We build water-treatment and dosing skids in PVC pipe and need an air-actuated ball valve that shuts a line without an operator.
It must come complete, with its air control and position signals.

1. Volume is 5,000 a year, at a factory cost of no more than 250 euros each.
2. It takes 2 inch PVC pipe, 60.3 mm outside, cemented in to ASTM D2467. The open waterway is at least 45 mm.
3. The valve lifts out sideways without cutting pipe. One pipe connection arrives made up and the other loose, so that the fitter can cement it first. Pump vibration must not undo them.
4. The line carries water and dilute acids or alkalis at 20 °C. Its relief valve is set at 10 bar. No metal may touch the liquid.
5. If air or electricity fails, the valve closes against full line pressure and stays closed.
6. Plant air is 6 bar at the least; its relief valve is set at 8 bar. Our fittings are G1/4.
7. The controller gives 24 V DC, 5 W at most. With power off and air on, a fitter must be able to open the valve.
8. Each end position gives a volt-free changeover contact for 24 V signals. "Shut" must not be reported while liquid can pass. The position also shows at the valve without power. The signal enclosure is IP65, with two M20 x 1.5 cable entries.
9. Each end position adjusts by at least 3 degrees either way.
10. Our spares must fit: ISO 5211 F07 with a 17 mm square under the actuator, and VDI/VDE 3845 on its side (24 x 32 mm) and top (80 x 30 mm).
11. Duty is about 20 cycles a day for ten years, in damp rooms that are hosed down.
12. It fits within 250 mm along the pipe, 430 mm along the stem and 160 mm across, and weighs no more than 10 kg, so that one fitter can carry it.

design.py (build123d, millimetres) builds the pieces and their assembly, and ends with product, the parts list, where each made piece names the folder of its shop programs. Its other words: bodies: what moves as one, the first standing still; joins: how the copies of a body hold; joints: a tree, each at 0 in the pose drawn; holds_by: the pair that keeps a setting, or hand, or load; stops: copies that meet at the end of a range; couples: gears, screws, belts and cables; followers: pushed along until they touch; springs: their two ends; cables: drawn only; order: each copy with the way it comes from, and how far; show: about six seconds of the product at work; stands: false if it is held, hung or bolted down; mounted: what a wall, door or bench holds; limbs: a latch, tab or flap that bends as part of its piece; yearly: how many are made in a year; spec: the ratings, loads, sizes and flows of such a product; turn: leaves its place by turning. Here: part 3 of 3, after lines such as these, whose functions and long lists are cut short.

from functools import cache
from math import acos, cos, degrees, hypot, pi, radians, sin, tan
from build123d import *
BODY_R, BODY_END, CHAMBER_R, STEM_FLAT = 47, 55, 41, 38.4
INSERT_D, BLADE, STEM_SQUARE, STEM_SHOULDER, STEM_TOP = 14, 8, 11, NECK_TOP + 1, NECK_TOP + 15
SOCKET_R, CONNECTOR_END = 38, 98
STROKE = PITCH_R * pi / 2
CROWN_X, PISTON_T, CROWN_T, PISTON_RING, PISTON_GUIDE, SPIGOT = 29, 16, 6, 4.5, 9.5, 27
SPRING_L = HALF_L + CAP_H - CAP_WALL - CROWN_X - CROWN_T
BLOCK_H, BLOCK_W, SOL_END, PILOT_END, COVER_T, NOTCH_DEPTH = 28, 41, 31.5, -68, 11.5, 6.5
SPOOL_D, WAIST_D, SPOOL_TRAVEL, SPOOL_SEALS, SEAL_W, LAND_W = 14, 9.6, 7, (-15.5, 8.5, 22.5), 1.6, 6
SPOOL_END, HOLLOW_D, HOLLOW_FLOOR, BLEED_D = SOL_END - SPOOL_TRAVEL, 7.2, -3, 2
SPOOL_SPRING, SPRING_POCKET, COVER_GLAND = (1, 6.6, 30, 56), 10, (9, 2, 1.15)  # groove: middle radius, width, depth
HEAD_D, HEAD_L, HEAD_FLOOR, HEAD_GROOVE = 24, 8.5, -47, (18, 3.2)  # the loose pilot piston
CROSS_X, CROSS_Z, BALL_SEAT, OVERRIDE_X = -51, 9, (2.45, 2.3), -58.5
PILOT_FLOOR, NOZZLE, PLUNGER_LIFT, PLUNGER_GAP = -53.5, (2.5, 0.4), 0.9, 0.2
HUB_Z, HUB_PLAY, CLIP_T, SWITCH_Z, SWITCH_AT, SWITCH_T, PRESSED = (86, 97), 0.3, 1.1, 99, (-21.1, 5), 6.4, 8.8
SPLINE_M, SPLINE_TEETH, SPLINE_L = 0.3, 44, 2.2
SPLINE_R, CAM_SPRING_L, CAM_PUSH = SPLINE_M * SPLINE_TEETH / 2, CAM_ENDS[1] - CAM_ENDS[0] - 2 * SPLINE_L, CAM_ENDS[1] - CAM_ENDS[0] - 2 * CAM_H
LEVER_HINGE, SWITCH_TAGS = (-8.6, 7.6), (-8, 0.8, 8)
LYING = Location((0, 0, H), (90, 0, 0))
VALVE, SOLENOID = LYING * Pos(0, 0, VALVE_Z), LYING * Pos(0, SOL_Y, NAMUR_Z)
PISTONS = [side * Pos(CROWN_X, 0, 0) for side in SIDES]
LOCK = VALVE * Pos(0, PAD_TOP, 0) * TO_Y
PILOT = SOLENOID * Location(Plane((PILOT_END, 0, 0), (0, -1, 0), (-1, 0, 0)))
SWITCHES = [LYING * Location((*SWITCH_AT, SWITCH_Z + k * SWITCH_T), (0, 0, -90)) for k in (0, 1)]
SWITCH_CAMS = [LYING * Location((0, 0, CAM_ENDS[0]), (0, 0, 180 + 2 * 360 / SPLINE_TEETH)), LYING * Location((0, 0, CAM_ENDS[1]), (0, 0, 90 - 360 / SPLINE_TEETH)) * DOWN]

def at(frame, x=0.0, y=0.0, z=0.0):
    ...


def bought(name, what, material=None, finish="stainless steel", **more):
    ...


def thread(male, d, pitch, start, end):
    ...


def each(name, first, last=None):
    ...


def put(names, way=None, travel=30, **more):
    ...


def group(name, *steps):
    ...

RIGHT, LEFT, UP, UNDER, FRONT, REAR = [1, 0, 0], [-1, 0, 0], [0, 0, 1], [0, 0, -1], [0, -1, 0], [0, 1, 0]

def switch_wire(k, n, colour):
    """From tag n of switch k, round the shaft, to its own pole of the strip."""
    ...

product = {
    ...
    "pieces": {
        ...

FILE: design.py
        **bought("Cover screw", "cross-recessed hexagon screw M5 x 14", "stainless steel 304", threads=[thread(True, 5, 0.8, [0, 0, 0], [0, 0, -14])]),
        **bought("Cover washer", "ISO7089 M5"), **bought("Dome screw", "ISO7045 M4x8"),
    },

    "bodies": {
        "frame": ["Valve body-1"],
        "drive": ["Pinion-1", "Stop cam-1", "Top O-ring-1", "Bottom O-ring-1", "Pinion guide ring-1", "Pinion washer-1", "Pinion circlip-1", "Coupling-1", "Stem-1", "Stem insert-1",
                  *each("Stem O-ring", 2), "Ball-1", "Box shaft-1", *each("Shaft O-ring", 2), *each("Shaft clip", 3), "Cam spring-1", "Indicator-1"],
        "closed cam": ["Switch cam-1"],
        "open cam": ["Switch cam-2"],
        **{f"{side} piston": [f"{name}-{k}" for name in ("Piston", "Piston O-ring", "Piston guide ring", "Rack shoe")] for k, side in ((1, "right"), (2, "left"))},
        "pilot piston": ["Pilot piston-1", "Pilot seal-1"],
        "spool": ["Spool-1", *each("Spool seal", 3)],
        "plunger": ["Plunger-1"],
        "override": ["Override-1", "Override O-ring-1"],
        "closed lever": ["Switch lever-1"],
        "open lever": ["Switch lever-2"],
    },
    # The bare union's O-ring only sticks in its groove, by its own spread, until a connector is fitted
    "joins": [["Union O-ring-2", "Seat carrier-1", "press"], ["Valve body-1", "Nut lock-1", "stake"], ["Stem-1", "Stem insert-1", "overmould"],
              ["Override pin-1", "Pilot block-1", "press"], *[[name, "Pilot block-1", "press"] for name in each("Sealing ball", 2)]],
    "joints": [
        # Air opens and the springs shut; each stop bolt shifts its end of the range by up to 5 degrees either way
        {"name": "turn", "type": "hinge", "on": "frame", "moves": "drive", "at": at(LYING), "axis": FRONT, "range": [0, 90]},
        *[{"name": f"{side} stroke", "type": "slide", "on": "frame", "moves": f"{side} piston", "at": at(place), "axis": way, "range": [0, STROKE]}
          for side, place, way in zip(("right", "left"), PISTONS, (RIGHT, LEFT))],
        *[{"name": name, "type": "slide", "on": "frame", "moves": name, "at": at(SOLENOID, x), "axis": RIGHT, "range": [0, SPOOL_TRAVEL]}
          for name, x in (("pilot piston", HEAD_FLOOR), ("spool", 0))],
        # Coil or override lifts the plunger; its return spring and its two seals are inside the bought armature
        {"name": "plunger", "type": "slide", "on": "frame", "moves": "plunger", "at": at(PILOT), "axis": LEFT, "range": [0, PLUNGER_LIFT]},
        {"name": "override", "type": "hinge", "on": "frame", "moves": "override", "at": at(SOLENOID, OVERRIDE_X), "axis": REAR, "range": [0, 90],
         "holds_by": ["Override O-ring-1", "Pilot block-1"]},
        *[{"name": f"{end} cam", "type": "slide", "on": "drive", "moves": f"{end} cam", "at": at(place), "axis": way, "range": [0, CAM_PUSH]}
          for end, place, way in zip(("closed", "open"), SWITCH_CAMS, (FRONT, REAR))],
        *[{"name": f"{end} switch", "type": "hinge", "on": "frame", "moves": f"{end} lever", "at": at(place, *LEVER_HINGE, SWITCH_T / 2), "axis": REAR, "range": [-pressed, 10.5 - pressed]}
          for end, place, pressed in zip(("closed", "open"), SWITCHES, (PRESSED, 0))],
    ],
    "stops": [{"joint": "turn", "at": 0, "between": ["Stop cam-1", "Stop bolt-1"]}, {"joint": "turn", "at": 90, "between": ["Stop cam-1", "Stop bolt-2"]},
              {"joint": "pilot piston", "at": 0, "between": ["Pilot piston-1", "Pilot block-1"]},
              {"joint": "pilot piston", "at": SPOOL_TRAVEL, "between": ["Pilot piston-1", "Solenoid body-1"]},
              *[{"joint": f"{end} cam", "at": CAM_PUSH, "between": each("Switch cam", 2)} for end in ("closed", "open")],
              *[{"joint": "override", "at": end, "between": ["Override-1", "Override pin-1"]} for end in (0, 90)]],
    "couples": [{"follows": f"{side} stroke", "drive": "turn", "ratio": STROKE / 90, "between": [f"Piston-{k}", "Pinion-1"]} for k, side in ((1, "right"), (2, "left"))],
    "followers": [{"joint": "closed switch", "between": ["Switch lever-1", "Switch cam-1"], "toward": -1},
                  {"joint": "open switch", "between": ["Switch lever-2", "Switch cam-2"], "toward": -1},
                  {"joint": "spool", "between": ["Spool-1", "Pilot piston-1"], "toward": -1},
                  {"joint": "plunger", "between": ["Plunger-1", "Override-1"], "toward": -1}],

    "limbs": [{"name": "left pawl", "of": "Nut lock-1", "box": [[-28, -2, -1], [-14.2, 15, 13]], "at": at(LOCK, -14, 13), "axis": UP, "range": [0, 8]},
              {"name": "right pawl", "of": "Nut lock-1", "box": [[14.2, -15, -1], [28, 2, 13]], "at": at(LOCK, 14, -13), "axis": UP, "range": [0, 8]}],
    "springs": [*[{"copy": f"{name} spring-{k}", "from": [f"{side} piston", at(place, CROWN_T)], "to": ["frame", at(place, CROWN_T + SPRING_L)]}
                  for name in ("Outer", "Inner") for k, side, place in zip((1, 2), ("right", "left"), PISTONS)],
                {"copy": "Spool spring-1", "from": ["spool", at(SOLENOID, HOLLOW_FLOOR)], "to": ["frame", at(SOLENOID, SOL_END + SPRING_POCKET)]},
                {"copy": "Cam spring-1", "from": ["closed cam", at(SWITCH_CAMS[0], z=SPLINE_L)], "to": ["open cam", at(SWITCH_CAMS[1], z=SPLINE_L)]}],
    "cables": [switch_wire(k, n, colour) for k in (0, 1) for n, colour in enumerate(("black", "red", "blue"))],
    "order": [
        put("Valve body-1"), put(each("Neck nut", 2), FRONT),
        put("Seat O-ring-1", RIGHT, 100), put("Seat-1", RIGHT, 100),
        group("stem", put("Stem insert-1"), put("Stem-1", FRONT, 75), put("Stem washer-1", FRONT, 70), put(each("Stem O-ring", 2), FRONT, 60)),
        {"put": ["@stem"], "path": [[0, STEM_TOP - STEM_FLAT + 1, 0], [80, 0, 0]]},
        put("Ball-1", RIGHT, 100),
        group("carrier", put("Seat carrier-1"), put("Seat O-ring-2", LEFT), put("Seat-2", LEFT), put("Carrier O-ring-1", LEFT), put("Union O-ring-2", RIGHT)),
        put("@carrier", RIGHT, 40), put("Coupling-1", FRONT),
        group("actuator",
              put("Actuator body-1"), {"put": ["Top bush-1"], "path": [[0, 30, 0], [110, 0, 0]]}, {"put": ["Stop cam-1"], "path": [[0, 5, 0], [110, 0, 0]]},
              group("pinion", put("Pinion-1"), put("Bottom O-ring-1", REAR), put("Pinion guide ring-1", REAR), put("Top O-ring-1", FRONT)),
              put("@pinion", REAR, 135), put("Thrust washer-1", FRONT), put("Pinion washer-1", FRONT), put("Pinion circlip-1", FRONT),
              # Both racks are set against the pinion and wound in by turning it, before the stop bolts are there.
              *[step for k, way in ((1, RIGHT), (2, LEFT)) for step in (
                  group(f"piston {k}", put(f"Piston-{k}"), put(f"Piston O-ring-{k}", way), put(f"Piston guide ring-{k}", way), put(f"Rack shoe-{k}", [0, 0, -way[0]], 10)),
                  put(f"@piston {k}", way, 115))],
              *[step for k, way in ((1, RIGHT), (2, LEFT)) for step in (
                  put(f"Inner spring-{k}", way, 60), put(f"Outer spring-{k}", way, 60), put(f"Cap O-ring-{k}", way, 40), put(f"End cap-{k}", way, 40),
                  put(each("Cap washer", 4 * k - 3, 4 * k), way), put(each("Cap screw", 4 * k - 3, 4 * k), way, 55))],
              *[step for k in (1, 2) for step in (
                  group(f"stop {k}", put(f"Stop bolt-{k}"), *[put(f"Stop {name}-{k}", UP, 40) for name in ("nut", "washer", "O-ring")]), put(f"@stop {k}", UNDER, 40))],
              put("Adapter-1", REAR), *[put(each(f"Adapter {name}", 4), REAR, 65) for name in ("sleeve", "washer", "screw")]),
        put("@actuator", FRONT, 80), *[put(f"Neck {name}-{k}", way, 35) for k, way in ((1, LEFT), (2, RIGHT)) for name in ("washer", "screw")],
        put("Union O-ring-1", LEFT), put("End connector-1", LEFT), put("Union nut-1", LEFT, 80), put("Nut lock-1", UP),
        group("solenoid valve",
              put("Solenoid body-1"), group("spool", put("Spool-1"), put(each("Spool seal", 3), RIGHT, 50)), put("@spool", LEFT, 65),
              put("Spool spring-1", RIGHT, 45), put("Spring cover O-ring-1", RIGHT), put("Spring cover-1", RIGHT), put(each("Spring cover screw", 2), RIGHT), put("Feed O-ring-1", LEFT),
              group("pilot", put("Pilot block-1"), put("Sealing ball-1", FRONT), put("Sealing ball-2", UP),
                    group("pilot piston", put("Pilot piston-1"), put("Pilot seal-1", LEFT)), put("@pilot piston", RIGHT),
                    group("override", put("Override-1"), put("Override O-ring-1", REAR)), put("@override", FRONT), put("Override pin-1", UNDER),
                    put("Tube O-ring-1", LEFT), put(["Armature tube-1", "Plunger-1"], LEFT)),
              put("@pilot", LEFT), put(each("Pilot screw", 2), LEFT, 50), put("Coil plate-1", LEFT, 45), put(["Coil-1", "Coil plug-1"], LEFT, 45), put("Coil nut-1", LEFT)),
        put("Coding pin-1", UP), put("Port O-ring-1", UP), put("Function plate-1", UP), put(each("Outlet O-ring", 2), UP), put("@solenoid valve", UP), put(each("Solenoid screw", 2), UP, 45),
        put(each("Bracket foot", 2), FRONT), put(each("Foot washer", 4), FRONT), put(each("Foot bolt", 4), FRONT),
        group("box",
              put("Box base-1"), group("shaft", put("Box shaft-1"), put(each("Shaft O-ring", 2), FRONT, 70)), put("@shaft", FRONT, 50), put(each("Shaft clip", 2), LEFT, 14),
              *[put(name, FRONT, 60) for name in ("Switch cam-1", "Cam spring-1", "Switch cam-2")], put("Shaft clip-3", LEFT, 14),
              *[put([f"Switch case-{k}", f"Switch lever-{k}", f"Switch tags-{k}"], FRONT) for k in (1, 2)],
              put(each("Switch screw", 2), FRONT), put(["Terminal strip-1", "Terminal clamps-1"], FRONT), put([*each("Strip screw", 2), "Earth washer-1"], FRONT), put("Earth screw-1", FRONT),
              put("Bracket bridge-1", REAR), put(each("Box washer", 4), REAR), put(each("Box bolt", 4), REAR)),
        put("@box", FRONT), put(each("Bracket screw", 2), RIGHT), put(each("Bracket screw", 3, 4), LEFT),
        put("Box O-ring-1", FRONT), put("Box cover-1", FRONT, 50), put(each("Cover washer", 4), FRONT), put(each("Cover screw", 4), FRONT),
        put("Indicator-1", FRONT), put(["Mask-1", "Dome O-ring-1"], FRONT, 35), put("Dome-1", FRONT, 35), put(each("Dome screw", 4), FRONT),
        put("Conduit plug-1", UP), put("Conduit plug-2", UNDER),
    ],
    "show": [{"move": {"override": 90}, "seconds": 0.7}, {"move": {"pilot piston": SPOOL_TRAVEL}, "seconds": 0.3}, {"move": {"turn": 90}, "seconds": 2},
             {"move": {"override": 0}, "seconds": 0.7}, {"move": {"pilot piston": 0}, "seconds": 0.3}, {"move": {"turn": 0}, "seconds": 2}],
    "stands": False,
    "mounted": ["End connector-1"],
    "spec": {
        "volts": 24, "watts": 4, "ip": 65,
        "mates": [["Actuator body-1", "PCD 70"], ["Solenoid body-1", "G1/4"], ["Box base-1", "M20x1.5"]],
        # 65 N m is 8 bar, less the springs, on a ball that sticks shut; a free ball takes about 13 N m to turn.
        "loads": [{"in": "Valve body-1", "bar": 10}, {"in": "Actuator body-1", "bar": 8}, {"joint": "turn", "newton_metres": 65}],
        "flows": [{"of": "water", "bar": 10, "in": at(VALVE, 8 - CONNECTOR_END), "out": at(VALVE, BODY_END - 3), "open": {"turn": 90}, "shut": {"turn": 0}, "bore": 48},
                  {"of": "air", "bar": 8, "in": at(SOLENOID, 0, 0, 3 - BLOCK_W / 2), "out": at(LYING, 22, 22, 22),
                   "open": {"pilot piston": SPOOL_TRAVEL}, "shut": {"pilot piston": 0}, "bore": 2}],
    },
}
